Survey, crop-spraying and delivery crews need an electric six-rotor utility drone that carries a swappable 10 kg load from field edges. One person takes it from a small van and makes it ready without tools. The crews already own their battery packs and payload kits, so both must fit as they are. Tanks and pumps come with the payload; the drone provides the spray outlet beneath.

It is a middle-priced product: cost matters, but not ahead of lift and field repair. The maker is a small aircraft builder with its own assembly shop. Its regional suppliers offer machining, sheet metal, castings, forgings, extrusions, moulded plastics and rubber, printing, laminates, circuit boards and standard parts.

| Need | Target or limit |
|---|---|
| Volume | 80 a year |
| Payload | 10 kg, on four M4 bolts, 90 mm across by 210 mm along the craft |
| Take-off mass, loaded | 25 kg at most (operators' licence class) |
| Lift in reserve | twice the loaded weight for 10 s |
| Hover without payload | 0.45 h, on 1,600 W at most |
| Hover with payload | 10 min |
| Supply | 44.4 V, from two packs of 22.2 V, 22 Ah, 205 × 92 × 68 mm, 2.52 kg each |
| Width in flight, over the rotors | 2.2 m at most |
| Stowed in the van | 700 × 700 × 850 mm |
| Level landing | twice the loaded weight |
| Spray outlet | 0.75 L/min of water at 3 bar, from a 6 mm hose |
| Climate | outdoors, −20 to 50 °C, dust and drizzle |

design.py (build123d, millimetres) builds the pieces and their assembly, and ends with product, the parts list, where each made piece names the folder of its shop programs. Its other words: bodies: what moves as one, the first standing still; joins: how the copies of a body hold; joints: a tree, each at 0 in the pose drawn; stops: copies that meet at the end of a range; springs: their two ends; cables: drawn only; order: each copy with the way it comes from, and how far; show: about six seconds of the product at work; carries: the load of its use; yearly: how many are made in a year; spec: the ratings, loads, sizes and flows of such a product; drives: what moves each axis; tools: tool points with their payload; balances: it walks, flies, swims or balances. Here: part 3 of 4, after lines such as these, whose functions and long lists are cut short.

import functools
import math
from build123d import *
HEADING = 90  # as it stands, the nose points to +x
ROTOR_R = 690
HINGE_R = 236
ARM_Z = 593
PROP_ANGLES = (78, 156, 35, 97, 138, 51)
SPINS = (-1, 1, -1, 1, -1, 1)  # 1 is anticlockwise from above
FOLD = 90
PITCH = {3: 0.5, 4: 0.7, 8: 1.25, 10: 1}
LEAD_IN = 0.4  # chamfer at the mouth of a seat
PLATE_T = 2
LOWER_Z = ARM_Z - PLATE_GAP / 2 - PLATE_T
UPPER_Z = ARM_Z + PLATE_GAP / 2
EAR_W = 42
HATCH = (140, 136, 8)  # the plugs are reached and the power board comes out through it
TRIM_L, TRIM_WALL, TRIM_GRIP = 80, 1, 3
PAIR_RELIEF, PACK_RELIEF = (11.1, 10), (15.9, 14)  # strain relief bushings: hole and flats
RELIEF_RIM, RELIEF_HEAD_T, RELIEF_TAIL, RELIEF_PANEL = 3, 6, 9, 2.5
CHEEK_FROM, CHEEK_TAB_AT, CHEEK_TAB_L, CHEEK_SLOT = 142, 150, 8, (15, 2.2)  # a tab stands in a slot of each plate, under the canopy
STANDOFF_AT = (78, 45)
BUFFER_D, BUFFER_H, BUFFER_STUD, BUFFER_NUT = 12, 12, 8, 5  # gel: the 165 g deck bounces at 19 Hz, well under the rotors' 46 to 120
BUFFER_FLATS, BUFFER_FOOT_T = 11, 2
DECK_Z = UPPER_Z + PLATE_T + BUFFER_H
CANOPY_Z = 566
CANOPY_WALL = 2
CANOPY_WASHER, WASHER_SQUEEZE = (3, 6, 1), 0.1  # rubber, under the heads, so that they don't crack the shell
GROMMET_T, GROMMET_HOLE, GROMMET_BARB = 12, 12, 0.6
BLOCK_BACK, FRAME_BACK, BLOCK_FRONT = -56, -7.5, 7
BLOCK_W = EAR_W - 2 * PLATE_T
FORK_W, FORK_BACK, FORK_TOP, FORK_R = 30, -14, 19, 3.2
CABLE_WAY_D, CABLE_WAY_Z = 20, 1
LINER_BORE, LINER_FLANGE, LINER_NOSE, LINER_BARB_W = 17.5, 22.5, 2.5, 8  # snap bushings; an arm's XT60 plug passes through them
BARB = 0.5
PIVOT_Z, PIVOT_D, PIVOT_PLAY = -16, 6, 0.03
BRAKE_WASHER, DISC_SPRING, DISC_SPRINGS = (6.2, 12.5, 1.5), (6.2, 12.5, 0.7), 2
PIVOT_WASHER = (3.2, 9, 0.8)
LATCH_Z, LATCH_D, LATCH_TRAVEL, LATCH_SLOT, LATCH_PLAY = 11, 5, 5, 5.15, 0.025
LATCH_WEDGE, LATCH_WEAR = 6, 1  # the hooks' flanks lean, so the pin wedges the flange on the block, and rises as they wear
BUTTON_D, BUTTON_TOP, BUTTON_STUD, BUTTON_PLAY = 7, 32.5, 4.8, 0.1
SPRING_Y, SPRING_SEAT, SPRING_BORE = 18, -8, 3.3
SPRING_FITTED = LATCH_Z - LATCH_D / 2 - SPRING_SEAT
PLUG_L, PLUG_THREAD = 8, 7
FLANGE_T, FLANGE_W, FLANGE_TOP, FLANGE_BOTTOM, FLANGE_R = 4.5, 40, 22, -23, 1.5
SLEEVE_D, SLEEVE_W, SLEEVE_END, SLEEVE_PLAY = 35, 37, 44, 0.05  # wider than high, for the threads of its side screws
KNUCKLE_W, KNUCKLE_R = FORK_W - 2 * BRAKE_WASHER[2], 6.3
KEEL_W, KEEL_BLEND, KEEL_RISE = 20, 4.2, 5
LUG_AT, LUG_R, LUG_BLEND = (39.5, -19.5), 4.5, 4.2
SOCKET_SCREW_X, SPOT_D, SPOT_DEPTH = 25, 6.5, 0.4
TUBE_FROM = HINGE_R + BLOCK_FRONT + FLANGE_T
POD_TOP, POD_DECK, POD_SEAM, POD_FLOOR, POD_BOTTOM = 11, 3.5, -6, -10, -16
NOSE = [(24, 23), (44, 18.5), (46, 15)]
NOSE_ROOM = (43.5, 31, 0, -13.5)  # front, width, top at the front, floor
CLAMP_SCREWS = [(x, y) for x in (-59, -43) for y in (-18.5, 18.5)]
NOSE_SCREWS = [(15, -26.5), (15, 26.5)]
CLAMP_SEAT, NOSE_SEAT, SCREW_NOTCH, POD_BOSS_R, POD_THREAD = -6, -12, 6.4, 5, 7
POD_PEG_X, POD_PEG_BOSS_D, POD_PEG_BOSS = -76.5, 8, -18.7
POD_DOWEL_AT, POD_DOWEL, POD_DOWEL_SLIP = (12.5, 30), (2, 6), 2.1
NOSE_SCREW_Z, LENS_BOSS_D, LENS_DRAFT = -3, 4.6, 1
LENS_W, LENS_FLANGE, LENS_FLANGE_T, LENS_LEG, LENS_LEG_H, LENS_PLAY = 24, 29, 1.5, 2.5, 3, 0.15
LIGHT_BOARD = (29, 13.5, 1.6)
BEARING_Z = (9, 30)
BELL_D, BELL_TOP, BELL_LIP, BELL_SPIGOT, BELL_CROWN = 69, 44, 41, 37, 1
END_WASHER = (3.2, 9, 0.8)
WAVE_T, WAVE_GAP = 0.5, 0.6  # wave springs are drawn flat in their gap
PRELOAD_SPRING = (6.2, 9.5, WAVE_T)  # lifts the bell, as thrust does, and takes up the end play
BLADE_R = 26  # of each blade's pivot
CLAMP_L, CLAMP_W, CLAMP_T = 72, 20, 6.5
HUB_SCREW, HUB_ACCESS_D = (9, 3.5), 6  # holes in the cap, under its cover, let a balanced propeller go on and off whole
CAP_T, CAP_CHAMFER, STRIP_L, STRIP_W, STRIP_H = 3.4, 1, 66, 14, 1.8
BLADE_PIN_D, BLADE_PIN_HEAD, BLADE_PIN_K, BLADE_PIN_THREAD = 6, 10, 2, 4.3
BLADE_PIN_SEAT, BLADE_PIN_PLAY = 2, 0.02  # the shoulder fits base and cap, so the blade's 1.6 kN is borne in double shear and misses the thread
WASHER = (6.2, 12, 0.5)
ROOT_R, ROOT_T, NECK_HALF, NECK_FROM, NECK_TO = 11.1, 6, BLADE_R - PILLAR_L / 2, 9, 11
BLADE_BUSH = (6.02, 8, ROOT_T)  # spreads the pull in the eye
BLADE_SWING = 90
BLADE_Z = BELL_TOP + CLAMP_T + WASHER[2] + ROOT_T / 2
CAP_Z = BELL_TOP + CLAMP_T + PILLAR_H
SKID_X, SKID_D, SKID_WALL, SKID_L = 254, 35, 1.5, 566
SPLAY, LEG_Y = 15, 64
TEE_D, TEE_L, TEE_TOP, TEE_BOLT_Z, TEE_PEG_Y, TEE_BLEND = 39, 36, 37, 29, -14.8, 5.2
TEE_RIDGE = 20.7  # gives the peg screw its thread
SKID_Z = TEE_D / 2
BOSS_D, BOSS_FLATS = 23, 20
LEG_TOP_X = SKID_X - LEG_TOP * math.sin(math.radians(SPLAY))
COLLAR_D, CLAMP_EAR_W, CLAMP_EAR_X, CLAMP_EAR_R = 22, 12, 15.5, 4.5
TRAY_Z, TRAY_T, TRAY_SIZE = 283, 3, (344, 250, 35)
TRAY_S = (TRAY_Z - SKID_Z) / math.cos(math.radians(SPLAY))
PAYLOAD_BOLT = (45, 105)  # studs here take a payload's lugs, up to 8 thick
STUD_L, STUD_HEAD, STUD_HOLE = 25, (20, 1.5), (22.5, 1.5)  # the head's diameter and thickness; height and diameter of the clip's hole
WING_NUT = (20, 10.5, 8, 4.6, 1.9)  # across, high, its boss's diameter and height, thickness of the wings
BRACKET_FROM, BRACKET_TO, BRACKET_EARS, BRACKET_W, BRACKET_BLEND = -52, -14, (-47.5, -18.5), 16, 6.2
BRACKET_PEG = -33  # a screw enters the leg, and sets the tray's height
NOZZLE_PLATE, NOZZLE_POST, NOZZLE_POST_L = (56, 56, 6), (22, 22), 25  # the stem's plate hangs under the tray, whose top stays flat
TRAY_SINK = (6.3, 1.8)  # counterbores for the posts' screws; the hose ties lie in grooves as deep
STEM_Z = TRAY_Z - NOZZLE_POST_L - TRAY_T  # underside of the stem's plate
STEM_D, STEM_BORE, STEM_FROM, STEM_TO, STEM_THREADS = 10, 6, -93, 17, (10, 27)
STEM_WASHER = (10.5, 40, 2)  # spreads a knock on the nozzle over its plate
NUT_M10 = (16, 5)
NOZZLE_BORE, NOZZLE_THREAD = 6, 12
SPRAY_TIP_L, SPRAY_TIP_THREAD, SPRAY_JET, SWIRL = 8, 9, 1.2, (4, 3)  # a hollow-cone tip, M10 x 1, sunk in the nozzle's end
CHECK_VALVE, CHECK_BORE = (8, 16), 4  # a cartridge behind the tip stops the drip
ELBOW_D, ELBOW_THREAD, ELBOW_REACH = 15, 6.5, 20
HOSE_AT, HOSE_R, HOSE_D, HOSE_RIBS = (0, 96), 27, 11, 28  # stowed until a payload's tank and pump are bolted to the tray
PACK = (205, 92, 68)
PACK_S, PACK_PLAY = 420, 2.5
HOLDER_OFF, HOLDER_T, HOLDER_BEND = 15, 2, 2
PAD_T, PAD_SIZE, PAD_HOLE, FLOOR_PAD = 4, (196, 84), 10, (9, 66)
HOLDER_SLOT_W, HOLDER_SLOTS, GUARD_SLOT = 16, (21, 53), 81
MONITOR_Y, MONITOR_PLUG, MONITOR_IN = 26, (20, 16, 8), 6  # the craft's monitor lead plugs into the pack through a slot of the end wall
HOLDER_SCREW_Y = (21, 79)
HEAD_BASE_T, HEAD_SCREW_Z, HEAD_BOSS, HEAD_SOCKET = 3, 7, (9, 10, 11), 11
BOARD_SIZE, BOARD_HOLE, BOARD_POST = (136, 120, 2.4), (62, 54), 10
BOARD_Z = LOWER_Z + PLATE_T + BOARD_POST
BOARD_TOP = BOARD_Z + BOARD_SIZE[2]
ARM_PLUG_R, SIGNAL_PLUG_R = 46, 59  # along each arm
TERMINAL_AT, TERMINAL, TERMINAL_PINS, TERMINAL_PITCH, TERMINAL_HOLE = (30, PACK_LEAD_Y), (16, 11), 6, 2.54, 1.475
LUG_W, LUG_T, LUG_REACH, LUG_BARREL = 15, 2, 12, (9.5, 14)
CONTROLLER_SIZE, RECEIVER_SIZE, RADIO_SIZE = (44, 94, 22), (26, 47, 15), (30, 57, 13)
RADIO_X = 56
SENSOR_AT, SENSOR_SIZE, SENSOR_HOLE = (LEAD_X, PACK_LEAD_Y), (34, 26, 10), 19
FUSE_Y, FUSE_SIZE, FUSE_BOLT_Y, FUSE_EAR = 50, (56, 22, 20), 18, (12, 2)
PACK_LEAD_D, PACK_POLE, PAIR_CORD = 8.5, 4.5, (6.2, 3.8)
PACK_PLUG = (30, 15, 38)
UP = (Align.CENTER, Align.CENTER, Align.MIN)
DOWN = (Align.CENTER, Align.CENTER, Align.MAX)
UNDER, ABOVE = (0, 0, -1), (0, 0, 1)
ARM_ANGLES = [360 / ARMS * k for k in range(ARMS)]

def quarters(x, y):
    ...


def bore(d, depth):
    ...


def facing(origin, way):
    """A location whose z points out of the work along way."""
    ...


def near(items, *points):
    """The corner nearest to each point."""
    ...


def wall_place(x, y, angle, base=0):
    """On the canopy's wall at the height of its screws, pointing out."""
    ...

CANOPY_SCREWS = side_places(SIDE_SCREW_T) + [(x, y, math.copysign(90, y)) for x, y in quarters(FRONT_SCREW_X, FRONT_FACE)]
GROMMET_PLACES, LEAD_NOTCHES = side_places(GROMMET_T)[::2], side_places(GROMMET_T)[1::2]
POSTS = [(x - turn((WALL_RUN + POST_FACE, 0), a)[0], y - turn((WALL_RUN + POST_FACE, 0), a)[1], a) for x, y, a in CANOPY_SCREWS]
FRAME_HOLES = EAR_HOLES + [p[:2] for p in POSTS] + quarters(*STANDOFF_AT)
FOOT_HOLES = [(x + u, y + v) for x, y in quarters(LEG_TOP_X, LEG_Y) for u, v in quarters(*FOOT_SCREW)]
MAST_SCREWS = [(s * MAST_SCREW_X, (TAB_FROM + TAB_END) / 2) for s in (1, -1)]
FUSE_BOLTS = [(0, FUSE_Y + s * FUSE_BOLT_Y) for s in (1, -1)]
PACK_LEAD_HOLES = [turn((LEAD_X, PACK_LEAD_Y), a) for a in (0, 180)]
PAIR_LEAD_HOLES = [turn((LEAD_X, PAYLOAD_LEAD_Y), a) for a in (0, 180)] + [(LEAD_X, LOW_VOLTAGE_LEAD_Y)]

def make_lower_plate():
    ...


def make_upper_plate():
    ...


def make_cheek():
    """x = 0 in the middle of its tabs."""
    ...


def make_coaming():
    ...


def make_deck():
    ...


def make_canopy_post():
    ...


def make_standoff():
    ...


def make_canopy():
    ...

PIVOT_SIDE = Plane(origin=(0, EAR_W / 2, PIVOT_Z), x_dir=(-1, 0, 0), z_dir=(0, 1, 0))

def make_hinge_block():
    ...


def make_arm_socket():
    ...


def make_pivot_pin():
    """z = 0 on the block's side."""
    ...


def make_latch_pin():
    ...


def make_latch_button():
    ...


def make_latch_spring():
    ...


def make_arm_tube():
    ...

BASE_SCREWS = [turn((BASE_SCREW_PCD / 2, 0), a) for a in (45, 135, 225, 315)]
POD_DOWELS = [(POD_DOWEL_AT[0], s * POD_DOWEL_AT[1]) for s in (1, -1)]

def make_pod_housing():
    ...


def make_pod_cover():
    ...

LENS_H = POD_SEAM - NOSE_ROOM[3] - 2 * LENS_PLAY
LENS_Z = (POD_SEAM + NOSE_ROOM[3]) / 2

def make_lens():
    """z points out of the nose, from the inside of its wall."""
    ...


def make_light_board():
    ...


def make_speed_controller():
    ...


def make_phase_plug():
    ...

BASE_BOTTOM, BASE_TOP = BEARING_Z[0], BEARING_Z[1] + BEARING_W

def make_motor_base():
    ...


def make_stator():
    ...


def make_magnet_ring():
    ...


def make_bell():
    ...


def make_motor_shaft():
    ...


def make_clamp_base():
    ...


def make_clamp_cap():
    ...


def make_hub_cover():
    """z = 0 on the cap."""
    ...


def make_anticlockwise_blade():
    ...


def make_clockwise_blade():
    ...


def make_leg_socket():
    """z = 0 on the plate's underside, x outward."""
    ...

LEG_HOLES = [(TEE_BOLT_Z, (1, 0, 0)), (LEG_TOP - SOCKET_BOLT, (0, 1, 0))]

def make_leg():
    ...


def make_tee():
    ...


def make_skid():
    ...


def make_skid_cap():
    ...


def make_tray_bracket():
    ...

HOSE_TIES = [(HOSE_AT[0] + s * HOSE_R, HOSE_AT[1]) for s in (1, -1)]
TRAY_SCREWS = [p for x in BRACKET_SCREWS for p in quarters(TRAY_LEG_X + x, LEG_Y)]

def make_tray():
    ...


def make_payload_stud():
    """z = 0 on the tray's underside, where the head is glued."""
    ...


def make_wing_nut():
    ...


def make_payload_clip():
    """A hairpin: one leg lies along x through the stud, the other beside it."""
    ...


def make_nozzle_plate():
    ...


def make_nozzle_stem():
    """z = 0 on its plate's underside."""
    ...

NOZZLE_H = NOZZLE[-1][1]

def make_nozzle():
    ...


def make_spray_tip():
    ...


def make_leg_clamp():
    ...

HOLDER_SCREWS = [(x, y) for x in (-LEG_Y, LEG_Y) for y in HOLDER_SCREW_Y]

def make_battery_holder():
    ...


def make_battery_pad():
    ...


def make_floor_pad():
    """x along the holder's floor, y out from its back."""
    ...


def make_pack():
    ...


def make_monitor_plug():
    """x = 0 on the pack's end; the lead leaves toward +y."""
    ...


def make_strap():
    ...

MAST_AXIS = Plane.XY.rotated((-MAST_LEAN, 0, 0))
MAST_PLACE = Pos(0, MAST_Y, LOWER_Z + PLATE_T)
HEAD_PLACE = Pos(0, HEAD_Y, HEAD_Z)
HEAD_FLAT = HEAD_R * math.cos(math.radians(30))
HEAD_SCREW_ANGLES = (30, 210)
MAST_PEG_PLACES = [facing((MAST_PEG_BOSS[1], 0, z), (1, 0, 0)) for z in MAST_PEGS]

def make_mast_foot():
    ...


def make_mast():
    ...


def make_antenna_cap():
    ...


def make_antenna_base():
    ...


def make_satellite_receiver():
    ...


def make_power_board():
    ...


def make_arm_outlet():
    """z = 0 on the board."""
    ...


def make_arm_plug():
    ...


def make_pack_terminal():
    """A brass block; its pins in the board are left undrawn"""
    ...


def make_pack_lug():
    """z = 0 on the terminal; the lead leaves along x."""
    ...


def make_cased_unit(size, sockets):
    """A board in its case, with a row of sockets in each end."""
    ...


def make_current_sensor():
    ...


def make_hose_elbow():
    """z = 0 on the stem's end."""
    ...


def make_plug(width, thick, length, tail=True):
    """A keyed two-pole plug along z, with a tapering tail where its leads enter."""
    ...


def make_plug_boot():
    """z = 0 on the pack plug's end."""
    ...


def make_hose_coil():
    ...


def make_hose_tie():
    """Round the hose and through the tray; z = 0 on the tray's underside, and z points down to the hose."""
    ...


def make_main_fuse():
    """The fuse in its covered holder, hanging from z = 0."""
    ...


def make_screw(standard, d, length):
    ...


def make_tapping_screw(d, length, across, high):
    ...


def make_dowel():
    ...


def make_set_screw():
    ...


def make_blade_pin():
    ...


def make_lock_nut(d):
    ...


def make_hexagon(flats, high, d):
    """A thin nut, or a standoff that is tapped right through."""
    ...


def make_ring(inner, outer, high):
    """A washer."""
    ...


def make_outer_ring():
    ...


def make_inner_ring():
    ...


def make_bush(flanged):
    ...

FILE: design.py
def make_cable_bush():
    with BuildPart() as bush:
        with Locations((0, 0, -FLANGE_T)):  # two barbs
            Cone(CABLE_WAY_D / 2 - BARB, CABLE_WAY_D / 2 + BARB, LINER_NOSE, align=DOWN)
        Box(LINER_BARB_W, LINER_FLANGE, LINER_FLANGE, mode=Mode.INTERSECT)
        Cylinder((CABLE_WAY_D - SLEEVE_PLAY) / 2, FLANGE_T + LINER_NOSE, align=DOWN)
        with Locations(*quarters((LINER_BARB_W + 1) / 2, 0)):  # slits free the fingers that carry them
            Box(1, LINER_FLANGE, LINER_FLANGE, align=DOWN, mode=Mode.SUBTRACT)
        Cylinder(LINER_FLANGE / 2, 1, align=UP)
        Cylinder(LINER_BORE / 2, LINER_FLANGE, mode=Mode.SUBTRACT)
    return bush.part


def make_strain_relief(hole, flats, cord_w, cord_h):
    """Two hinged halves, drawn closed; the head stands on z = 0."""
    corner, head = min(cord_w, cord_h) / 2 - 0.01, hole + RELIEF_RIM
    with BuildPart() as bushing:
        Cylinder(hole / 2 - 0.1, RELIEF_PANEL, align=DOWN)
        with Locations((0, 0, -RELIEF_TAIL)):  # snaps behind the panel
            Cone(hole / 2 - 0.9, hole / 2 + BARB, RELIEF_TAIL - RELIEF_PANEL, align=UP)
        Box(2 * hole, flats - 0.2, 2 * RELIEF_TAIL, mode=Mode.INTERSECT)
        with BuildSketch():
            Circle(head / 2)
            Rectangle(head, flats + 2.4, mode=Mode.INTERSECT)
        extrude(amount=RELIEF_HEAD_T)
        fillet(bushing.faces().sort_by(Axis.Z)[-1].edges(), 0.8)
        with BuildSketch(Plane.XY.offset(-RELIEF_TAIL)):
            RectangleRounded(cord_w, cord_h, corner)
        extrude(amount=RELIEF_TAIL + RELIEF_HEAD_T, mode=Mode.SUBTRACT)
        for y, z in ((0.5, -RELIEF_TAIL), (-0.5, -0.35 * RELIEF_TAIL), (0.5, 0.4 * RELIEF_HEAD_T)):  # the ridges between these bend and grip the cord
            with BuildSketch(Plane.XY.offset(z)):
                with Locations((0, y)):
                    RectangleRounded(cord_w, cord_h, corner)
            extrude(amount=0.4 * RELIEF_TAIL, mode=Mode.SUBTRACT)
        Box(2 * hole, 0.3, RELIEF_TAIL, align=DOWN, mode=Mode.SUBTRACT)  # split between the halves
        Box(head, 0.3, RELIEF_HEAD_T, align=(Align.MAX, Align.CENTER, Align.MIN), mode=Mode.SUBTRACT)
    return bushing.part


def make_buffer():
    with BuildPart() as buffer:
        with Locations((0, 0, BUFFER_FOOT_T)):
            Cylinder(BUFFER_D / 2, BUFFER_H - BUFFER_FOOT_T, align=UP)
        with Locations((0, 0, BUFFER_H / 2)):
            Torus(BUFFER_D / 2 + 2, 3.5, mode=Mode.SUBTRACT)
        with BuildSketch():  # a steel foot, for the spanner
            RegularPolygon(BUFFER_FLATS / 2, 6, major_radius=False)
        extrude(amount=BUFFER_FOOT_T)
        Cylinder(3 / 2, BUFFER_STUD, align=DOWN)
        with Locations((0, 0, BUFFER_H)):
            bore(3, BUFFER_NUT)
    return buffer.part


def make_grommet():
    with BuildPart() as grommet:
        Cylinder(GROMMET_HOLE / 2 + 2, 2, align=UP)
        fillet(grommet.edges().filter_by(GeomType.CIRCLE), 0.8)
        with Locations((0, 0, -CANOPY_WALL)):  # the barb that is pushed through the wall
            Cone(GROMMET_HOLE / 2 - 0.5, GROMMET_HOLE / 2 + GROMMET_BARB, 3, align=DOWN)
        Cylinder(GROMMET_HOLE / 2, CANOPY_WALL, align=DOWN)
        Cylinder(GROMMET_HOLE / 2 - 2, 10, mode=Mode.SUBTRACT)
    return grommet.part


def make_edge_trim():
    """x = 0 on the plate's edge, z = 0 in the middle of its thickness."""
    with BuildPart() as trim:
        with BuildSketch(Plane.XZ) as section:
            with Locations((-TRIM_WALL, 0)):
                Rectangle(TRIM_WALL + TRIM_GRIP, PLATE_T + 2 * TRIM_WALL, align=(Align.MIN, Align.CENTER))
            fillet(section.vertices().group_by(Axis.X)[0], TRIM_WALL)
            Rectangle(TRIM_GRIP, PLATE_T, align=(Align.MIN, Align.CENTER), mode=Mode.SUBTRACT)
            chamfer(near(section.vertices(), (TRIM_GRIP, PLATE_T / 2), (TRIM_GRIP, -PLATE_T / 2)), LEAD_IN)
        extrude(amount=TRIM_L / 2, both=True)
    return trim.part


# ================================================================ places

CRAFT = Rot(0, 0, HEADING)
ARM_PLACES = [CRAFT * Pos(0, 0, ARM_Z) * Rot(0, 0, a) for a in ARM_ANGLES]
HINGES = [arm * Pos(HINGE_R, 0, 0) for arm in ARM_PLACES]
CABLE_BUSHES = [Plane(origin=(x, 0, CABLE_WAY_Z), x_dir=(0, 1, 0), z_dir=(s, 0, 0)).location for x, s in ((BLOCK_BACK, -1), (FORK_BACK, 1), (BLOCK_FRONT + FLANGE_T, 1))]
PODS = [arm * Pos(ROTOR_R, 0, 0) for arm in ARM_PLACES]
ROTORS = [pod * Rot(0, 0, prop - a) for pod, prop, a in zip(PODS, PROP_ANGLES, ARM_ANGLES)]
BLADES = [rotor * Rot(0, 0, half) * Pos(BLADE_R, 0, BLADE_Z) for rotor in ROTORS for half in (0, 180)]
SIDES = [CRAFT * Rot(0, 0, a) for a in (0, 180)]
SKIDS = [side * Pos(SKID_X, 0, SKID_Z) * Rot(0, -SPLAY, 0) for side in SIDES]
LEGS = [skid * Pos(0, y, 0) for skid in SKIDS for y in (-LEG_Y, LEG_Y)]
LEG_SOCKETS = [side * Pos(LEG_TOP_X, y, LOWER_Z) for side in SIDES for y in (-LEG_Y, LEG_Y)]
HOLDERS = [skid * Plane(origin=(HOLDER_OFF, 0, PACK_S), x_dir=(0, 1, 0), z_dir=(1, 0, 0)).location for skid in SKIDS]
LEG_CLAMPS = [leg * Pos(0, 0, PACK_S + y) for leg in LEGS for y in HOLDER_SCREW_Y]
BRACKETS = [leg * Pos(0, 0, TRAY_S) for leg in LEGS]
NOZZLE_PLACE = CRAFT * Pos(0, 0, STEM_Z + STEM_FROM + STEM_THREADS[0] - NOZZLE_H)
LENS_PLACE = Plane(origin=(NOSE_ROOM[0], 0, LENS_Z), x_dir=(0, 1, 0), z_dir=(1, 0, 0)).location
LIGHT_RISE = (LIGHT_BOARD[1] - LENS_H) / 2
LIGHT_PLACE = LENS_PLACE * Pos(0, LIGHT_RISE, -LENS_FLANGE_T - LENS_LEG_H - LIGHT_BOARD[2])
MAST_FOOT_PLACE, ANTENNA_PLACE = CRAFT * MAST_PLACE, CRAFT * HEAD_PLACE
MAST_LINE = MAST_FOOT_PLACE * MAST_AXIS.location

ARM_OUTLETS = [arm * Pos(ARM_PLUG_R, 0, BOARD_TOP - ARM_Z) * Rot(0, 0, -90) for arm in ARM_PLACES]
TERMINALS = [side * Pos(*TERMINAL_AT, BOARD_TOP) for side in SIDES]
MONITORS = [holder * Pos(PACK[0] / 2, MONITOR_Y, HOLDER_SLOTS[0]) for holder in HOLDERS]
EDGE_TRIMS = [CRAFT * Rot(0, 0, 90 * k) * Pos(HATCH[k % 2] / 2, 0, UPPER_Z + PLATE_T / 2) for k in range(4)]
PIVOT_END = facing((0, -EAR_W / 2, PIVOT_Z), (0, -1, 0))


def hanging(x, y, z, lean=0, twist=0):
    """A plug on its leads."""
    return CRAFT * Pos(x, y, z) * Rot(0, 0, -45) * Rot(0, lean, 0) * Rot(0, 0, twist)


PACK_PLUGS = [hanging(140, 14, 392, twist=180), hanging(-186, 38, 358)]
CHARGE_PLUG = hanging(-237, 117, 408)
PAYLOAD_PLUGS = [hanging(-257, 51, 113, 14, twist=180), hanging(30, 15, 456, twist=180)]
LOW_VOLTAGE_PLUG = hanging(208, 34, 128, -10)
GROMMETS, CANOPY_FIXINGS = [[CRAFT * wall_place(*place) for place in places] for places in (GROMMET_PLACES, CANOPY_SCREWS)]


if __name__ == "__main__":
    m3x5, m3x6, m3x8, m3x12, m3x25 = [make_screw("ISO7380", 3, length) for length in (5, 6, 8, 12, 25)]
    cap3x10, cap3x12, cap3x20 = [make_screw("ISO4762", 3, length) for length in (10, 12, 20)]
    m4x8, m4x10, m8x10 = make_screw("ISO7380", 4, 8), make_screw("ISO7380", 4, 10), make_screw("ISO7380", 8, 10)
    block, socket, cheek, tube = make_hinge_block(), make_arm_socket(), make_cheek(), make_arm_tube()
    flanged_bush, plain_bush, phase_plug, dowel = make_bush(True), make_bush(False), make_phase_plug(), make_dowel()
    pivot_pin, latch_pin, button, spring, set_screw = make_pivot_pin(), make_latch_pin(), make_latch_button(), make_latch_spring(), make_set_screw()
    housing, cover, lens, light, esc = make_pod_housing(), make_pod_cover(), make_lens(), make_light_board(), make_speed_controller()
    motor_base, stator, magnet_ring, bell, shaft = make_motor_base(), make_stator(), make_magnet_ring(), make_bell(), make_motor_shaft()
    outer_ring, inner_ring = make_outer_ring(), make_inner_ring()
    clamp_base, clamp_cap, hub_cover, blade_pin = make_clamp_base(), make_clamp_cap(), make_hub_cover(), make_blade_pin()
    clockwise, anticlockwise = make_clockwise_blade(), make_anticlockwise_blade()
    post, standoff, board_post, buffer, grommet = make_canopy_post(), make_standoff(), make_hexagon(5.5, BOARD_POST, 3), make_buffer(), make_grommet()
    leg_socket, leg, tee, skid, skid_cap = make_leg_socket(), make_leg(), make_tee(), make_skid(), make_skid_cap()
    bracket, leg_clamp, holder = make_tray_bracket(), make_leg_clamp(), make_battery_holder()
    pad, floor_pad, pack, strap = make_battery_pad(), make_floor_pad(), make_pack(), make_strap()
    stem_nut, tapping_screw, small_screw = make_hexagon(*NUT_M10, STEM_D), make_tapping_screw(2.9, 9.5, 5.6, 2.2), make_tapping_screw(2.2, 6.5, 4.2, 1.8)
    cable_bush, pack_relief, pair_relief = make_cable_bush(), make_strain_relief(*PACK_RELIEF, PACK_LEAD_D, PACK_LEAD_D), make_strain_relief(*PAIR_RELIEF, *PAIR_CORD)
    hose_tie, monitor_plug, edge_trim = make_hose_tie(), make_monitor_plug(), make_edge_trim()
    payload_stud, wing_nut, payload_clip, nozzle_post = make_payload_stud(), make_wing_nut(), make_payload_clip(), make_hexagon(5.5, NOZZLE_POST_L, 3)
    arm_outlet, arm_plug, terminal, lug = make_arm_outlet(), make_arm_plug(), make_pack_terminal(), make_pack_lug()
    pack_plug, plug_boot, payload_plug = make_plug(*PACK_PLUG, tail=False), make_plug_boot(), make_plug(16, 8, 28)
    top = UPPER_Z + PLATE_T

    assembly = Compound(children=[
        CRAFT * Pos(0, 0, LOWER_Z) * make_lower_plate(),  # Lower plate-1
        CRAFT * Pos(0, 0, UPPER_Z) * make_upper_plate(),  # Upper plate-1
        *[CRAFT * Pos(x, y, ARM_Z) * Rot(0, 0, a) * post for x, y, a in POSTS],  # Canopy post
        *[CRAFT * Pos(x, y, ARM_Z) * standoff for x, y in quarters(*STANDOFF_AT)],  # Standoff
        *[CRAFT * facing((x, y, LOWER_Z), UNDER) * m3x8 for x, y in FRAME_HOLES],  # Lower plate screw, thread lock
        *[CRAFT * Pos(x, y, top) * m3x8 for x, y in FRAME_HOLES[:-4]],  # Upper plate screw, thread lock
        CRAFT * Pos(0, 0, CANOPY_Z) * make_canopy(),  # Canopy-1
        *[place * make_ring(*CANOPY_WASHER) for place in CANOPY_FIXINGS],  # Canopy washer
        *[place * Pos(0, 0, CANOPY_WASHER[2] - WASHER_SQUEEZE) * m3x8 for place in CANOPY_FIXINGS],  # Canopy screw
        *[place * grommet for place in GROMMETS],  # Grommet

        *[CRAFT * Pos(x, y, LOWER_Z + PLATE_T) * board_post for x, y in quarters(*BOARD_HOLE)],  # Board post
        CRAFT * Pos(0, 0, BOARD_Z) * make_power_board(),  # Power board-1
        *[place * arm_outlet for place in ARM_OUTLETS],  # Arm outlet
        *[place * arm_plug for place in ARM_OUTLETS],  # Arm plug
        *[place * terminal for place in TERMINALS],  # Pack terminal
        *[place * Pos(0, 0, TERMINAL[1]) * lug for place in TERMINALS],  # Pack lug
        *[place * Pos(0, 0, TERMINAL[1] + LUG_T) * m8x10 for place in TERMINALS],  # Terminal screw, thread lock
        CRAFT * Pos(0, 0, top) * make_coaming(),  # Hatch coaming-1
        *[place * edge_trim for place in EDGE_TRIMS],  # Hatch edge trim
        *[CRAFT * facing((x, y, z), way) * m3x6 for z, way in ((LOWER_Z, UNDER), (BOARD_Z + BOARD_SIZE[2], ABOVE)) for x, y in quarters(*BOARD_HOLE)],  # Board screw, thread lock
        *[CRAFT * Pos(x, y, top) * buffer for x, y in quarters(*STANDOFF_AT)],  # Deck buffer
        CRAFT * Pos(0, 0, DECK_Z) * make_deck(),  # Avionics deck-1
        *[CRAFT * Pos(x, y, DECK_Z + PLATE_T) * m3x6 for x, y in quarters(*STANDOFF_AT)],  # Deck screw, thread lock
        CRAFT * Pos(0, 0, DECK_Z + PLATE_T) * make_cased_unit(CONTROLLER_SIZE, 3),  # Flight controller-1
        CRAFT * Pos(-RADIO_X, 0, DECK_Z + PLATE_T) * make_cased_unit(RECEIVER_SIZE, 1),  # Control receiver-1
        CRAFT * Pos(RADIO_X, 0, DECK_Z + PLATE_T) * make_cased_unit(RADIO_SIZE, 1),  # Telemetry radio-1
        CRAFT * Pos(*SENSOR_AT, LOWER_Z + PLATE_T) * make_current_sensor(),  # Current sensor-1
        *[CRAFT * Pos(x, y, LOWER_Z) * Rot(180, 0, 90) * pack_relief for x, y in PACK_LEAD_HOLES],  # Pack lead relief
        *[CRAFT * Pos(x, y, LOWER_Z) * Rot(180, 0, 90) * pair_relief for x, y in PAIR_LEAD_HOLES],  # Payload lead relief
        CRAFT * Pos(0, FUSE_Y, LOWER_Z) * make_main_fuse(),  # Main fuse-1
        *[CRAFT * Pos(x, y, LOWER_Z + PLATE_T) * m4x10 for x, y in FUSE_BOLTS],  # Fuse bolt
        *[CRAFT * facing((x, y, LOWER_Z - FUSE_EAR[1]), UNDER) * make_lock_nut(4) for x, y in FUSE_BOLTS],  # Fuse nut

        MAST_FOOT_PLACE * make_mast_foot(),  # Mast foot-1
        *[CRAFT * facing((x, y, z), way) * tapping_screw for z, way in ((LOWER_Z, UNDER), (top, ABOVE)) for x, y in MAST_SCREWS],  # Mast screw
        MAST_LINE * make_mast(),  # Mast-1
        *[MAST_LINE * place * small_screw for place in MAST_PEG_PLACES],  # Mast peg screw
        ANTENNA_PLACE * make_antenna_base(),  # Antenna base-1
        ANTENNA_PLACE * Pos(0, 0, HEAD_BASE_T) * make_satellite_receiver(),  # Satellite receiver-1
        ANTENNA_PLACE * make_antenna_cap(),  # Antenna cap-1
        *[ANTENNA_PLACE * Rot(0, 0, a) * facing((HEAD_FLAT, 0, HEAD_SCREW_Z), (1, 0, 0)) * tapping_screw for a in HEAD_SCREW_ANGLES],  # Antenna screw

        *[h * block for h in HINGES],  # Hinge block
        *[a * Pos(CHEEK_TAB_AT, y, 0) * Rot(90, 0, 0) * cheek for a in ARM_PLACES for y in (EAR_W / 2, -BLOCK_W / 2)],  # Cheek
        *[h * socket for h in HINGES],  # Arm socket
        *[h * place * cable_bush for h in HINGES for place in CABLE_BUSHES],  # Cable bush
        *[h * facing((0, KNUCKLE_W / 2, PIVOT_Z), (0, 1, 0)) * flanged_bush for h in HINGES],  # Pivot bush
        *[h * facing((0, -KNUCKLE_W / 2, PIVOT_Z), (0, -1, 0)) * plain_bush for h in HINGES],  # Plain pivot bush
        *[h * facing((0, -KNUCKLE_W / 2, PIVOT_Z), (0, -1, 0)) * make_ring(*BRAKE_WASHER) for h in HINGES],  # Fold friction washer
        *[h * PIVOT_SIDE.location * pivot_pin for h in HINGES],  # Pivot pin
        *[h * PIVOT_END * Pos(0, 0, k * DISC_SPRING[2]) * make_ring(*DISC_SPRING) for h in HINGES for k in range(DISC_SPRINGS)],  # Disc spring
        *[h * PIVOT_END * Pos(0, 0, DISC_SPRINGS * DISC_SPRING[2]) * make_ring(*PIVOT_WASHER) for h in HINGES],  # Pivot washer
        *[h * PIVOT_END * Pos(0, 0, DISC_SPRINGS * DISC_SPRING[2] + PIVOT_WASHER[2]) * m3x6 for h in HINGES],  # Pivot screw, thread lock
        *[h * Plane(origin=(0, 0, LATCH_Z), x_dir=(0, 0, 1), z_dir=(0, 1, 0)).location * latch_pin for h in HINGES],  # Latch pin
        *[h * Pos(0, 0, LATCH_Z + LATCH_D / 2) * button for h in HINGES],  # Latch button
        *[h * Pos(0, s * SPRING_Y, SPRING_SEAT) * spring for h in HINGES for s in (1, -1)],  # Latch spring
        *[h * Pos(0, s * SPRING_Y, LATCH_Z + LATCH_D / 2 + LATCH_WEAR + PLUG_L) * set_screw for h in HINGES for s in (1, -1)],  # Bore plug screw, thread lock
        *[a * Pos(TUBE_FROM, 0, 0) * tube for a in ARM_PLACES],  # Arm tube
        *[h * facing((SOCKET_SCREW_X, s * (SLEEVE_W / 2 - SPOT_DEPTH), 0), (0, s, 0)) * m3x5 for h in HINGES for s in (1, -1)],  # Socket screw, thread lock
        *[h * facing((LUG_AT[0], KEEL_W / 2, LUG_AT[1]), (0, 1, 0)) * cap3x20 for h in HINGES],  # Socket clamp screw, thread lock

        *[p * housing for p in PODS],  # Pod housing
        *[p * cover for p in PODS],  # Pod cover
        *[p * facing((x, y, z), UNDER) * cap3x12 for p in PODS for screws, z in ((CLAMP_SCREWS, CLAMP_SEAT), (NOSE_SCREWS, NOSE_SEAT)) for x, y in screws],  # Pod screw, thread lock
        *[p * facing((POD_PEG_X, 0, POD_PEG_BOSS + SPOT_DEPTH), UNDER) * m3x5 for p in PODS],  # Pod peg screw, thread lock
        *[p * Pos(0, 0, POD_FLOOR) * esc for p in PODS],  # Speed controller
        *[p * phase_plug for p in PODS],  # Phase plug
        *[p * Pos(x, y, POD_SEAM - POD_DOWEL[1] / 2) * dowel for p in PODS for x, y in POD_DOWELS],  # Pod dowel
        *[p * facing((NOSE[-1][0], 0, NOSE_SCREW_Z), (1, 0, 0)) * small_screw for p in PODS],  # Lens screw
        *[p * LENS_PLACE * lens for p in PODS],  # Lens
        *[p * LIGHT_PLACE * light for p in PODS],  # Light board
        *[p * motor_base for p in PODS],  # Motor base
        *[p * facing((x, y, POD_TOP - POD_DECK), UNDER) * cap3x10 for p in PODS for x, y in BASE_SCREWS],  # Motor screw, thread lock
        *[p * stator for p in PODS],  # Motor stator
        *[p * Pos(0, 0, z) * outer_ring for p in PODS for z in BEARING_Z],  # Bearing outer ring
        *[r * Pos(0, 0, z) * inner_ring for r in ROTORS for z in BEARING_Z],  # Bearing inner ring
        *[r * Pos(0, 0, BASE_TOP + (WAVE_GAP - WAVE_T) / 2) * make_ring(*PRELOAD_SPRING) for r in ROTORS],  # Preload wave washer
        *[r * magnet_ring for r in ROTORS],  # Motor magnet ring
        *[r * bell for r in ROTORS],  # Motor bell
        *[r * shaft for r in ROTORS],  # Motor shaft
        *[r * Pos(0, 0, BASE_BOTTOM - END_WASHER[2]) * make_ring(*END_WASHER) for r in ROTORS],  # Shaft washer
        *[r * facing((0, 0, BASE_BOTTOM - END_WASHER[2]), UNDER) * m3x8 for r in ROTORS],  # Shaft screw, thread lock
        *[r * Pos(0, 0, BELL_TOP) * clamp_base for r in ROTORS],  # Propeller clamp base
        *[r * Pos(x, y, BELL_TOP + CLAMP_T) * cap3x12 for r in ROTORS for x, y in quarters(*HUB_SCREW)],  # Hub screw, thread lock
        *[r * Pos(0, 0, CAP_Z) * clamp_cap for r in ROTORS],  # Propeller clamp cap
        *[r * Pos(0, 0, CAP_Z + CAP_T) * hub_cover for r in ROTORS],  # Hub cover
        *[b * Pos(0, 0, -ROOT_T / 2 - WASHER[2] - BLADE_PIN_SEAT) * blade_pin for b in BLADES],  # Pivot shoulder screw, thread lock
        *[b * Pos(0, 0, z) * make_ring(*WASHER) for b in BLADES for z in (-ROOT_T / 2 - WASHER[2], ROOT_T / 2)],  # Friction washer
        *[b * Pos(0, 0, ROOT_T / 2 + WASHER[2] + (WAVE_GAP - WAVE_T) / 2) * make_ring(*WASHER[:2], WAVE_T) for b in BLADES],  # Wave washer
        *[b * clockwise for k, b in enumerate(BLADES) if SPINS[k // 2] < 0],  # Propeller blade CW
        *[b * anticlockwise for k, b in enumerate(BLADES) if SPINS[k // 2] > 0],  # Propeller blade CCW
        *[b * Pos(0, 0, -ROOT_T / 2) * make_ring(*BLADE_BUSH) for b in BLADES],  # Blade bush

        *[place * leg_socket for place in LEG_SOCKETS],  # Leg socket
        *[CRAFT * Pos(x, y, LOWER_Z + PLATE_T) * m4x8 for x, y in FOOT_HOLES],  # Leg socket screw, thread lock
        *[place * leg for place in LEGS],  # Leg
        *[place * facing(Vector(0, 0, z) + Vector(way) * BOSS_FLATS / 2, way) * m3x25 for place in LEGS for z, way in LEG_HOLES],  # Leg bolt
        *[place * facing(Vector(0, 0, z) - Vector(way) * BOSS_FLATS / 2, -Vector(way)) * make_lock_nut(3) for place in LEGS for z, way in LEG_HOLES],  # Leg nut
        *[place * tee for place in LEGS],  # Tee
        *[place * Pos(0, TEE_PEG_Y, TEE_RIDGE) * m3x5 for place in LEGS],  # Tee screw, thread lock
        *[place * skid for place in SKIDS],  # Skid
        *[place * facing((0, s * SKID_L / 2, 0), (0, s, 0)) * skid_cap for place in SKIDS for s in (1, -1)],  # Skid cap

        *[place * bracket for place in BRACKETS],  # Tray bracket
        *[place * facing((CLAMP_EAR_X, -CLAMP_EAR_W / 2, z), (0, -1, 0)) * m3x12 for place in BRACKETS for z in BRACKET_EARS],  # Bracket clamp screw, thread lock
        *[place * facing((0, SPOT_DEPTH - COLLAR_D / 2, BRACKET_PEG), (0, -1, 0)) * m3x5 for place in BRACKETS],  # Bracket peg screw, thread lock
        CRAFT * Pos(0, 0, TRAY_Z) * make_tray(),  # Payload tray-1
        *[CRAFT * Pos(x, y, TRAY_Z + TRAY_T) * m3x8 for x, y in TRAY_SCREWS],  # Tray screw, thread lock
        *[CRAFT * Pos(x, y, TRAY_Z) * payload_stud for x, y in quarters(*PAYLOAD_BOLT)],  # Payload stud
        *[CRAFT * Pos(x, y, TRAY_Z + TRAY_T) * wing_nut for x, y in quarters(*PAYLOAD_BOLT)],  # Payload wing nut
        *[CRAFT * Pos(x, y, TRAY_Z + STUD_HOLE[0]) * payload_clip for x, y in quarters(*PAYLOAD_BOLT)],  # Payload clip
        CRAFT * Pos(0, 0, STEM_Z) * make_nozzle_plate(),  # Nozzle plate-1
        *[CRAFT * Pos(x, y, STEM_Z + TRAY_T) * nozzle_post for x, y in quarters(*NOZZLE_POST)],  # Nozzle post
        *[CRAFT * facing((x, y, STEM_Z), UNDER) * m3x8 for x, y in quarters(*NOZZLE_POST)],  # Nozzle plate screw, thread lock
        *[CRAFT * Pos(x, y, TRAY_Z + TRAY_T - TRAY_SINK[1]) * m3x6 for x, y in quarters(*NOZZLE_POST)],  # Nozzle post screw, thread lock
        CRAFT * Pos(0, 0, STEM_Z) * make_nozzle_stem(),  # Nozzle stem-1
        *[CRAFT * Pos(0, 0, STEM_Z + z) * make_ring(*STEM_WASHER) for z in (-STEM_WASHER[2], TRAY_T)],  # Stem washer
        *[CRAFT * Pos(0, 0, STEM_Z + z) * stem_nut for z in (-STEM_WASHER[2] - NUT_M10[1], TRAY_T + STEM_WASHER[2])],  # Stem nut
        NOZZLE_PLACE * make_nozzle(),  # Nozzle-1
        NOZZLE_PLACE * make_spray_tip(),  # Spray tip-1
        NOZZLE_PLACE * Pos(0, 0, SPRAY_TIP_L) * make_ring(CHECK_BORE, *CHECK_VALVE),  # Check valve-1
        CRAFT * Pos(0, 0, STEM_Z + STEM_TO) * make_hose_elbow(),  # Hose elbow-1
        CRAFT * Pos(*HOSE_AT, TRAY_Z - HOSE_D) * make_hose_coil(),  # Hose coil-1
        *[CRAFT * Pos(x, y, TRAY_Z) * Rot(180, 0, 0) * hose_tie for x, y in HOSE_TIES],  # Hose cable tie

        *[place * leg_clamp for place in LEG_CLAMPS],  # Leg clamp
        *[place * facing((-CLAMP_EAR_X, -CLAMP_EAR_W / 2, 0), (0, -1, 0)) * m3x12 for place in LEG_CLAMPS],  # Leg clamp screw, thread lock
        *[place * holder for place in HOLDERS],  # Battery holder
        *[place * Pos(x, y, HOLDER_T) * m4x8 for place in HOLDERS for x, y in HOLDER_SCREWS],  # Holder screw, thread lock
        *[place * Pos(0, 0, HOLDER_T) * pad for place in HOLDERS],  # Battery pad
        *[place * Pos(0, PAD_T, 0) * Rot(90, 0, 0) * floor_pad for place in HOLDERS],  # Floor pad
        *[place * Pos(0, PAD_T, HOLDER_T + PAD_T) * pack for place in HOLDERS],  # Battery pack
        *[place * strap for place in HOLDERS],  # Battery strap
        *[place * monitor_plug for place in MONITORS],  # Monitor plug
        *[place * pack_plug for place in PACK_PLUGS],  # Pack plug
        *[place * Rot(a, 0, 0) * Pos(0, 0, PACK_PLUG[2] / 2) * plug_boot for place in PACK_PLUGS for a in (0, 180)],  # Plug boot
        CHARGE_PLUG * make_plug(21, 10, 28),  # Charge plug-1
        *[place * payload_plug for place in PAYLOAD_PLUGS],  # Payload plug
        LOW_VOLTAGE_PLUG * make_plug(20, 8, 28),  # Low-voltage plug-1
    ])


# ================================================================ product

def made(folder, material, finish, **more):
    return {"folder": folder, "material": material, "finish": finish, **more}


def bought(name, material=None, finish="stainless steel", grams=None, **more):
    return {"bought": name, "finish": finish, **({"material": material} if material else {}), **({"grams": grams} if grams else {}), **more}


def thread(male, d, start, end):
    return {"male": male, "d": d, "pitch": PITCH[d], "from": start, "to": end}


CARBON, ALLOY, STRONG_ALLOY = "phenolic laminate", "aluminium 6061-T6", "aluminium 7075-T6"
STAINLESS, TOUGH_STEEL = "stainless steel 303", "alloy steel 42CrMo4"
WEAVE, BLACK, GREY = "#26272a plastic", "black anodised", "#a9afb8 paint"
MOTOR = "frameless outrunner motor 6018, 180 KV, 24 slots, 28 poles, 44.4 V 60 A 2400 W"

PIECES = {
    "Lower plate": made("lower_plate", CARBON, WEAVE),
    "Upper plate": made("upper_plate", CARBON, WEAVE),
    "Cheek": made("cheek", CARBON, WEAVE),
    "Avionics deck": made("avionics_deck", CARBON, WEAVE),
    "Payload tray": made("payload_tray", CARBON, "#3a3b3f plastic"),
    "Nozzle plate": made("nozzle_plate", CARBON, WEAVE),
    "Arm tube": made("arm_tube", "carbon fibre laminate", WEAVE),
    "Leg": made("leg", CARBON, WEAVE),
    "Skid": made("skid", CARBON, WEAVE),
    "Mast": made("mast", CARBON, WEAVE),
    "Canopy post": made("canopy_post", ALLOY, BLACK),
    "Standoff": made("standoff", ALLOY, "red anodised"),
    "Canopy": made("canopy", "ASA", "#a9afb8 plastic"),
    "Mast foot": made("mast_foot", "PA12", "black plastic"),
    "Antenna base": made("antenna_base", "PA12", "black plastic"),
    "Antenna cap": made("antenna_cap", "PA12", GREY),
    "Hinge block": made("hinge_block", ALLOY, BLACK),
    "Arm socket": made("arm_socket", STRONG_ALLOY, BLACK),
    "Pivot pin": made("pivot_pin", TOUGH_STEEL, "nickel"),
    "Latch pin": made("latch_pin", TOUGH_STEEL, "nickel", threads=[thread(False, 3, [LATCH_D / 2, 0, 0], [-LATCH_D / 2, 0, 0])]),
    "Latch button": made("latch_button", STAINLESS, "stainless steel", threads=[thread(True, 3, [0, 0, 0], [0, 0, -BUTTON_STUD])]),
    "Latch spring": made("latch_spring", "stainless steel 304", "stainless steel"),
    "Pod housing": made("pod_housing", "aluminium A356", "#1d1d20 paint"),
    "Pod cover": made("pod_cover", "aluminium A356", "#1d1d20 paint"),
    "Lens": made("lens", "PC", "clear"),
    "Light board": made("light_board", "FR4", "white plastic"),
    "Power board": made("power_board", "FR4", "green plastic"),
    "Motor base": made("motor_base", ALLOY, BLACK),
    "Motor bell": made("motor_bell", ALLOY, BLACK),
    "Motor shaft": made("motor_shaft", TOUGH_STEEL, "nickel"),
    "Propeller clamp base": made("clamp_base", STRONG_ALLOY, BLACK),
    "Propeller clamp cap": made("clamp_cap", STRONG_ALLOY, BLACK),
    "Hub cover": made("hub_cover", "PA12", "black plastic"),
    "Propeller blade CW": made("blade_cw", "PA6-GF30", "#38393e plastic"),
    "Propeller blade CCW": made("blade_ccw", "PA6-GF30", "#38393e plastic"),
    "Leg socket": made("leg_socket", ALLOY, BLACK),
    "Tee": made("tee", ALLOY, "aluminium"),
    "Skid cap": made("skid_cap", "rubber EPDM", "black rubber"),
    "Tray bracket": made("tray_bracket", ALLOY, BLACK),
    "Leg clamp": made("leg_clamp", ALLOY, BLACK),
    "Battery holder": made("battery_holder", "aluminium 5052-H32", BLACK),
    "Battery pad": made("battery_pad", "foam", "black rubber"),
    "Floor pad": made("floor_pad", "foam", "black rubber"),
    "Hatch coaming": made("hatch_coaming", "foam", "black rubber"),
    "Nozzle stem": made("nozzle_stem", STRONG_ALLOY, "aluminium", threads=[thread(True, 10, [0, 0, STEM_FROM], [0, 0, STEM_FROM + STEM_THREADS[0]]),
                                                                           thread(True, 10, [0, 0, STEM_TO], [0, 0, STEM_TO - STEM_THREADS[1]])]),
    "Nozzle": made("nozzle", ALLOY, "aluminium", threads=[thread(False, 10, [0, 0, NOZZLE_H], [0, 0, NOZZLE_H - NOZZLE_THREAD]), thread(False, 10, [0, 0, 0], [0, 0, SPRAY_TIP_THREAD])]),

    "Motor stator": bought(MOTOR, "copper on silicon steel", "copper", 165),
    "Motor magnet ring": bought(MOTOR, "steel and neodymium", "blackened steel", 80),
    "Bearing outer ring": bought("BEARING 626", finish="steel"),
    "Bearing inner ring": bought("BEARING 626", finish="steel"),
    "Speed controller": bought("brushless speed controller 12S 80 A, field-oriented, potted, with a three-pole motor socket and a 12 V light output", "aluminium and epoxy", "dark grey plastic", 60),
    "Flight controller": bought("flight controller 5 V 3 W, two supply inputs, two inertial units and barometer, eight outputs", "plastic", "orange plastic", 75),
    "Control receiver": bought("control receiver 2.4 GHz, 5 V 0.5 W, with built-in antenna", "plastic", "black plastic", 17),
    "Telemetry radio": bought("telemetry radio 865 MHz, 5 V 4 W, with built-in antenna", "plastic", "blue plastic", 25),
    "Satellite receiver": bought("GNSS receiver with compass and patch antenna, 5 V 0.5 W, on an adhesive foam pad", "ceramic on FR4", "green plastic", 25),
    "Battery pack": bought("lithium polymer battery pack 6S 22.2 V 22 Ah 25C, with protection board and thermistor", "wrapped pouch cells", "#2c2d31 plastic", 2520),
    "Battery strap": bought("hook-and-loop strap 20 x 500 with buckle", "fabric", "black fabric", 10, flexible=True),
    "Pack plug": bought("QS8-S anti-spark plug pair for 6 AWG, 180 A continuous, 300 A peak", "nylon", "#e0a226 plastic", 45),
    "Plug boot": bought("ribbed heat-shrink boot for a QS8 plug and two 6 AWG leads, adhesive-lined", "polyolefin", "black rubber", 3),
    "Charge plug": bought("XT90 plug with cap, 90 A", "nylon", "#e0a226 plastic", 9),
    "Payload plug": bought("XT60 plug, 60 A", "nylon", "#e0a226 plastic", 5),
    "Low-voltage plug": bought("MR60 three-pole plug, 30 A", "nylon", "#e0a226 plastic", 6),
    "Arm outlet": bought("XT60 board socket, 60 A", "nylon", "#e0a226 plastic", 3.5),
    "Arm plug": bought("XT60 plug, 60 A", "nylon", "#e0a226 plastic", 3.5),
    "Phase plug": bought("three-pole motor plug for 12 AWG, floating 4 mm contacts, 60 A", "nylon", "#e0a226 plastic", 5),
    "Monitor plug": bought("angled two-pole thermistor plug, keyed, 3 A", "nylon", "#d9d4c5 plastic", 3),
    "Pack terminal": bought("press-fit power terminal M8, 16 x 16, 36 pins, 350 A", "tinned brass", "tin-plated steel", 20,
                            threads=[thread(False, 8, [0, 0, TERMINAL[1]], [0, 0, 1])]),
    "Pack lug": bought("tube cable lug 16 mm2, M8, sleeved", "tinned copper", "tin-plated steel", 9),
    "Spray tip": bought("hollow-cone spray tip M10x1 with swirl core, jet 1.2, 0.75 L/min at 3 bar", "stainless steel", grams=4, threads=[thread(True, 10, [0, 0, SPRAY_TIP_L], [0, 0, 0])]),
    "Check valve": bought("anti-drip check valve cartridge 8 x 16 with strainer and FKM seal, opens at 0.7 bar", "acetal", "white plastic", 1.2),
    "Current sensor": bought("Hall current sensor 400 A, 5 V, with 19 mm window", "plastic", "blue plastic", 22),
    "Main fuse": bought("bolt-down MIDI fuse 175 A 70 V, slow, breaks 2500 A, in a holder with a snap-on cover", "plastic and copper", "black plastic", 40),
    "Pack lead relief": bought("strain relief bushing, hole 15.9 x 14, round cord 8.5", "pa6", "black plastic", 2.3),
    "Payload lead relief": bought("strain relief bushing, hole 11.1 x 10, flat cord 6.2 x 3.8", "pa6", "black plastic", 1.37),
    "Hose cable tie": bought("cable tie 2.5 x 100, nylon, 80 N", "pa66", "black plastic", 0.2, flexible=True),
    "Stem washer": bought("penny washer 10.5 x 40 x 2, aluminium", "aluminium", BLACK, 6.3),
    "Hose elbow": bought("push-in elbow M10x1 female for 6 mm hose", "PBT", "black plastic", 8, threads=[thread(False, 10, [0, 0, 0], [0, 0, -ELBOW_THREAD])]),
    "Hose coil": bought("corrugated sleeve 11 mm for a 6 mm hose, coiled", "PA6", "black plastic", 6),
    "Payload stud": bought("bonding stud M4 x 25 on a 20 mm disc, with a 1.5 mm cross hole", "stainless steel", grams=6, threads=[thread(True, 4, [0, 0, 0], [0, 0, STUD_L])]),
    "Payload wing nut": bought("wing nut M4", "stainless steel", grams=2.3, threads=[thread(False, 4, [0, 0, 0], [0, 0, WING_NUT[3]])]),
    "Payload clip": bought("spring clip of 1 mm wire for a 4 mm stud", "stainless spring steel", grams=0.3, flexible=True),
    "Nozzle post": bought("hexagon standoff M3 x 25, female-female, 5.5 across flats, aluminium", "aluminium", "aluminium", 1.3, threads=[thread(False, 3, [0, 0, 0], [0, 0, NOZZLE_POST_L])]),
    "Canopy washer": bought("EPDM flat washer M3, 3 x 6 x 1", "rubber", "black rubber", 0.03),
    "Grommet": bought("push-in rubber grommet for a 12 mm hole, 12 x 8, 2 mm panel", "rubber", "black rubber", 1, flexible=True),
    "Hatch edge trim": bought("grommet edging for a 2 mm panel, 4 x 4, adhesive-lined, 80 long", "polyethylene", "black plastic", 0.7),
    "Deck buffer": bought("silicone gel vibration mount 12 x 12 M3, stud and tapped hole, 0.6 N/mm, for 25 to 60 g each", "steel and silicone gel", "grey rubber", 3.5,
                          threads=[thread(True, 3, [0, 0, 0], [0, 0, -BUFFER_STUD]), thread(False, 3, [0, 0, BUFFER_H], [0, 0, BUFFER_H - BUFFER_NUT])]),
    "Board post": bought("hexagon standoff M3 x 10, female-female, 5.5 across flats, aluminium", "aluminium", "aluminium", 0.5, threads=[thread(False, 3, [0, 0, 0], [0, 0, BOARD_POST])]),
    "Pivot bush": bought("flanged composite bush 6 x 8 x 8, flange 12", "mild steel strip with sintered bronze and PTFE lining", "tin-plated steel", 1.8),
    "Plain pivot bush": bought("composite bush 6 x 8 x 8", "mild steel strip with sintered bronze and PTFE lining", "tin-plated steel", 1.3),
    "Fold friction washer": bought("friction washer 6.2 x 12.5 x 1.5, vulcanised fibre", "vulcanised fibre", "black plastic", 0.2),

    "Disc spring": bought("disc spring DIN 2093 A 12.5 x 6.2 x 0.7, free height 1, 660 N", "spring steel", "blackened steel", 0.5, flexible=True),
    "Blade bush": bought("bronze bush 6 x 8 x 6", "phosphor bronze", "bronze", 1.15),
    "Pod dowel": bought("ISO2338 2x6"),
    "Cable bush": bought("nylon snap bushing for a 20 mm hole, bore 17.5, 4.5 mm panel", "nylon", "black plastic", 0.75, flexible=True),
    "Pivot shoulder screw, thread lock": bought("low-head shoulder screw 6 x 13, M4, 12.9", "alloy steel 12.9", "blackened steel", 4.4, threads=[thread(True, 4, [0, 0, 0], [0, 0, -BLADE_PIN_THREAD])]),
    "Friction washer": bought("nylon shim washer 6.2 x 12 x 0.5", "nylon", "black plastic", 0.05),
    "Wave washer": bought("wave spring 6.2 x 12, free height 1.6, 70 N at 0.6", "stainless spring steel", grams=0.2, flexible=True),
    "Preload wave washer": bought("wave spring 6.2 x 9.5, free height 1.2, 30 N at 0.6", "stainless spring steel", grams=0.1, flexible=True),
    **{name: bought("large washer ISO7093 M3, 9 x 0.8", "stainless steel", grams=0.4) for name in ("Shaft washer", "Pivot washer")},
    "Bore plug screw, thread lock": bought("ISO4026 M4x8"),
    **{name: bought("TAPPING 2.9x9.5") for name in ("Antenna screw", "Mast screw")},
    **{name: bought("TAPPING 2.2x6.5") for name in ("Lens screw", "Mast peg screw")},
    "Terminal screw, thread lock": bought("ISO7380 M8x10"),
    "Stem nut": bought("ISO4035 M10x1"),
    "Fuse nut": bought("ISO10511 M4"),
    "Leg nut": bought("ISO10511 M3"),
    **{name: bought("ISO7380 M3x5") for name in ("Socket screw, thread lock", "Pod peg screw, thread lock", "Tee screw, thread lock", "Bracket peg screw, thread lock")},
    **{name: bought("ISO7380 M3x6") for name in ("Board screw, thread lock", "Deck screw, thread lock", "Pivot screw, thread lock", "Nozzle post screw, thread lock")},
    **{name: bought("ISO7380 M3x8") for name in ("Lower plate screw, thread lock", "Upper plate screw, thread lock", "Canopy screw", "Shaft screw, thread lock", "Tray screw, thread lock", "Nozzle plate screw, thread lock")},
    **{name: bought("ISO7380 M3x12") for name in ("Bracket clamp screw, thread lock", "Leg clamp screw, thread lock")},
    "Leg bolt": bought("ISO7380 M3x25"),
    **{name: bought("ISO7380 M4x8") for name in ("Leg socket screw, thread lock", "Holder screw, thread lock")},
    "Fuse bolt": bought("ISO7380 M4x10"),
    "Motor screw, thread lock": bought("ISO4762 M3x10"),
    **{name: bought("ISO4762 M3x12", finish="blackened steel") for name in ("Hub screw, thread lock", "Pod screw, thread lock")},
    "Socket clamp screw, thread lock": bought("ISO4762 M3x20", finish="blackened steel"),
}


def copies(name, k, per=1):
    """The copies of a piece that belong to arm, leg or side k."""
    return [f"{name}-{k * per + i + 1}" for i in range(per)]


def one(name, k=0):
    return f"{name}-{k + 1}"


def every(name, count):
    return copies(name, 0, count)


def at(place, *point):
    return [round(v, 3) for v in (place * Pos(*point)).position]


def way(place, *direction):
    return [round(v, 6) for v in ((place * Pos(*direction)).position - place.position).normalized()]


def way_by(place, *move):
    return [round(v, 3) for v in (place * Pos(*move)).position - place.position]


def blade_copy(k, half):
    return one("Propeller blade CW" if SPINS[k] < 0 else "Propeller blade CCW", k // 2 * 2 + half)


def put(names, direction, travel, **more):
    return {"put": names if isinstance(names, list) else [names], "from": list(direction), "travel": travel, **more}


def first(name):
    return {"put": [name]}


def group(name, direction, travel, *steps):
    return [{"group": name, "steps": list(steps)}, put("@" + name, direction, travel)]


RELIEFS = every("Pack lead relief", len(PACK_LEAD_HOLES)) + every("Payload lead relief", len(PAIR_LEAD_HOLES))
BODIES, JOINTS, STOPS, SPRINGS, DRIVES, JOINS = {"frame": ["Lower plate-1"]}, [], [], [], [], []

for k, (hinge, pod) in enumerate(zip(HINGES, PODS)):
    arm, latch, rotor = f"arm {k + 1}", f"latch {k + 1}", f"rotor {k + 1}"
    BODIES[latch] = [one("Latch pin", k), one("Latch button", k)]
    BODIES[arm] = [one("Cable bush", 3 * k + 2)] + [copy for name, per in (
        ("Arm socket", 1), ("Pivot bush", 1), ("Plain pivot bush", 1), ("Fold friction washer", 1), ("Arm tube", 1), ("Socket screw, thread lock", 2), ("Socket clamp screw, thread lock", 1),
        ("Pod housing", 1), ("Pod cover", 1), ("Pod screw, thread lock", 6), ("Pod peg screw, thread lock", 1), ("Speed controller", 1), ("Lens", 1), ("Light board", 1),
        ("Pod dowel", 2), ("Lens screw", 1), ("Phase plug", 1), ("Motor base", 1), ("Motor screw, thread lock", 4), ("Motor stator", 1), ("Bearing outer ring", 2),
    ) for copy in copies(name, k, per)]
    BODIES[rotor] = [copy for name, per in (
        ("Motor bell", 1), ("Motor magnet ring", 1), ("Motor shaft", 1), ("Bearing inner ring", 2), ("Preload wave washer", 1), ("Shaft washer", 1), ("Shaft screw, thread lock", 1),
        ("Propeller clamp base", 1), ("Hub screw, thread lock", 4), ("Propeller clamp cap", 1), ("Hub cover", 1),
        ("Pivot shoulder screw, thread lock", 2), ("Friction washer", 4), ("Wave washer", 2),
    ) for copy in copies(name, k, per)]
    # The arm's weight holds the latch pin fast; one hand lifts the arm, the other presses the button, and the arm is let down by hand.
    # The latch pin, its slots and the hooks' ramps are given a PTFE grease; the friction washer on the pivot stays dry.
    JOINTS += [
        {"name": latch, "type": "slide", "on": "frame", "moves": latch, "at": at(hinge, 0, 0, LATCH_Z), "axis": ABOVE, "range": [-LATCH_TRAVEL, 0]},
        {"name": f"fold {k + 1}", "type": "hinge", "on": "frame", "moves": arm, "at": at(hinge, 0, 0, PIVOT_Z), "axis": way(hinge, 0, 1, 0), "range": [0, FOLD],
         "after": {latch: -LATCH_TRAVEL}, "holds_by": [one("Latch pin", k), one("Arm socket", k)]},
        {"name": rotor, "type": "hinge", "on": arm, "moves": rotor, "at": at(pod, 0, 0, BASE_TOP), "axis": ABOVE},
    ]
    STOPS += [{"joint": latch, "at": end, "between": [one("Latch pin", k), one(stop, k)]} for end, stop in ((-LATCH_TRAVEL, "Hinge block"), (0, "Arm socket"))]
    STOPS += [{"joint": f"fold {k + 1}", "at": end, "between": [one("Arm socket", k), one("Hinge block", k)]} for end in (0, FOLD)]
    SPRINGS += [{"copy": copy, "from": ["frame", at(hinge, 0, s * SPRING_Y, SPRING_SEAT)], "to": [latch, at(hinge, 0, s * SPRING_Y, SPRING_SEAT + SPRING_FITTED)]}
                for copy, s in zip(copies("Latch spring", k, 2), (1, -1))]
    DRIVES.append({"joint": rotor, "by": [one("Motor stator", k), one("Motor magnet ring", k)], "rated": 1.5, "peak": 3, "speed": 5670 * 6, "brake": False})
    for half in (0, 1):
        name = f"blade {k + 1}{'ab'[half]}"
        BODIES[name] = [blade_copy(k, half), one("Blade bush", 2 * k + half)]
        JOINS.append([*BODIES[name], "glue"])
        JOINTS.append({"name": name, "type": "hinge", "on": rotor, "moves": name, "at": at(BLADES[2 * k + half], 0, 0, 0), "axis": ABOVE,
                       "range": [-BLADE_SWING, BLADE_SWING], "holds_by": [one("Friction washer", 4 * k + 2 * half + 1), blade_copy(k, half)]})
        STOPS += [{"joint": name, "at": end, "between": [blade_copy(k, half), one("Propeller clamp base", k)]} for end in (-BLADE_SWING, BLADE_SWING)]
    JOINS += [[one(a, k), one(b, k), how] for a, b, how in (
        ("Arm tube", "Arm socket", "clamp"), ("Pod housing", "Arm tube", "clamp"), ("Pod cover", "Arm tube", "clamp"), ("Speed controller", "Pod cover", "glue"),
        ("Latch button", "Latch pin", "glue"),  # screwed in with thread lock
        ("Lens", "Pod cover", "glue"), ("Light board", "Lens", "glue"), ("Motor stator", "Motor base", "glue"), ("Motor magnet ring", "Motor bell", "glue"), ("Motor shaft", "Motor bell", "press"),
        ("Phase plug", "Motor base", "glue"), ("Pivot bush", "Arm socket", "press"), ("Plain pivot bush", "Arm socket", "press"), ("Fold friction washer", "Arm socket", "glue"),
        ("Arm plug", "Arm outlet", "press"), ("Hub cover", "Propeller clamp cap", "snap"),
    )]
    JOINS += [[copy, one(host, k), how] for name, host, how in (  # the bearings' glue is retaining compound
        ("Cheek", "Hinge block", "glue"), ("Pod dowel", "Pod housing", "press"),
        ("Bearing outer ring", "Motor base", "press"), ("Bearing outer ring", "Motor base", "glue"),
    ) for copy in copies(name, k, 2)]
    JOINS.append([one("Arm outlet", k), "Power board-1", "solder"])
    JOINS += [[copy, one(host, k), "snap"] for copy, host in zip(copies("Cable bush", k, 3), ("Hinge block", "Hinge block", "Arm socket"))]

for k in range(len(LEGS)):
    JOINS += [[one("Tee", k), one("Skid", k // 2), "glue"], [one("Tee", k), one("Leg", k), "glue"], [one("Skid cap", k), one("Skid", k // 2), "press"], [one("Tray bracket", k), one("Leg", k), "clamp"]]
    JOINS += [[copy, one("Leg", k), "clamp"] for copy in copies("Leg clamp", k, 2)]
for k in range(len(HOLDERS)):
    JOINS += [[one(pad, k), one("Battery holder", k), "glue"] for pad in ("Battery pad", "Floor pad")]
    JOINS += [[one("Battery strap", k), one("Battery holder", k), "tie"],
              [one("Battery strap", k), one("Battery pack", k), "tie"], [one("Grommet", k), "Canopy-1", "snap"]]
    JOINS += [[one("Monitor plug", k), one("Battery pack", k), "press"], [one("Pack terminal", k), "Power board-1", "solder"]]
    JOINS += [[copy, one("Pack plug", k), "glue"] for copy in copies("Plug boot", k, 2)]
JOINS += [[one(a), one(b), "glue"] for a, b in (  # adhesive foam tape
    ("Flight controller", "Avionics deck"), ("Control receiver", "Avionics deck"), ("Telemetry radio", "Avionics deck"), ("Current sensor", "Lower plate"),
    ("Satellite receiver", "Antenna base"), ("Hatch coaming", "Upper plate"),
)]
JOINS += [["Mast-1", one(end), "glue"] for end in ("Mast foot", "Antenna base")]
JOINS += [[copy, "Lower plate-1", "snap"] for copy in RELIEFS]
JOINS += [[copy, "Upper plate-1", "glue"] for copy in every("Hatch edge trim", len(EDGE_TRIMS))]
JOINS += [[copy, one(host), "tie"] for copy in every("Hose cable tie", len(HOSE_TIES)) for host in ("Hose coil", "Payload tray")]
JOINS += [[copy, "Payload tray-1", "glue"] for copy in every("Payload stud", 4)]
JOINS += [[one("Payload clip", k), one("Payload stud", k), "snap"] for k in range(4)]
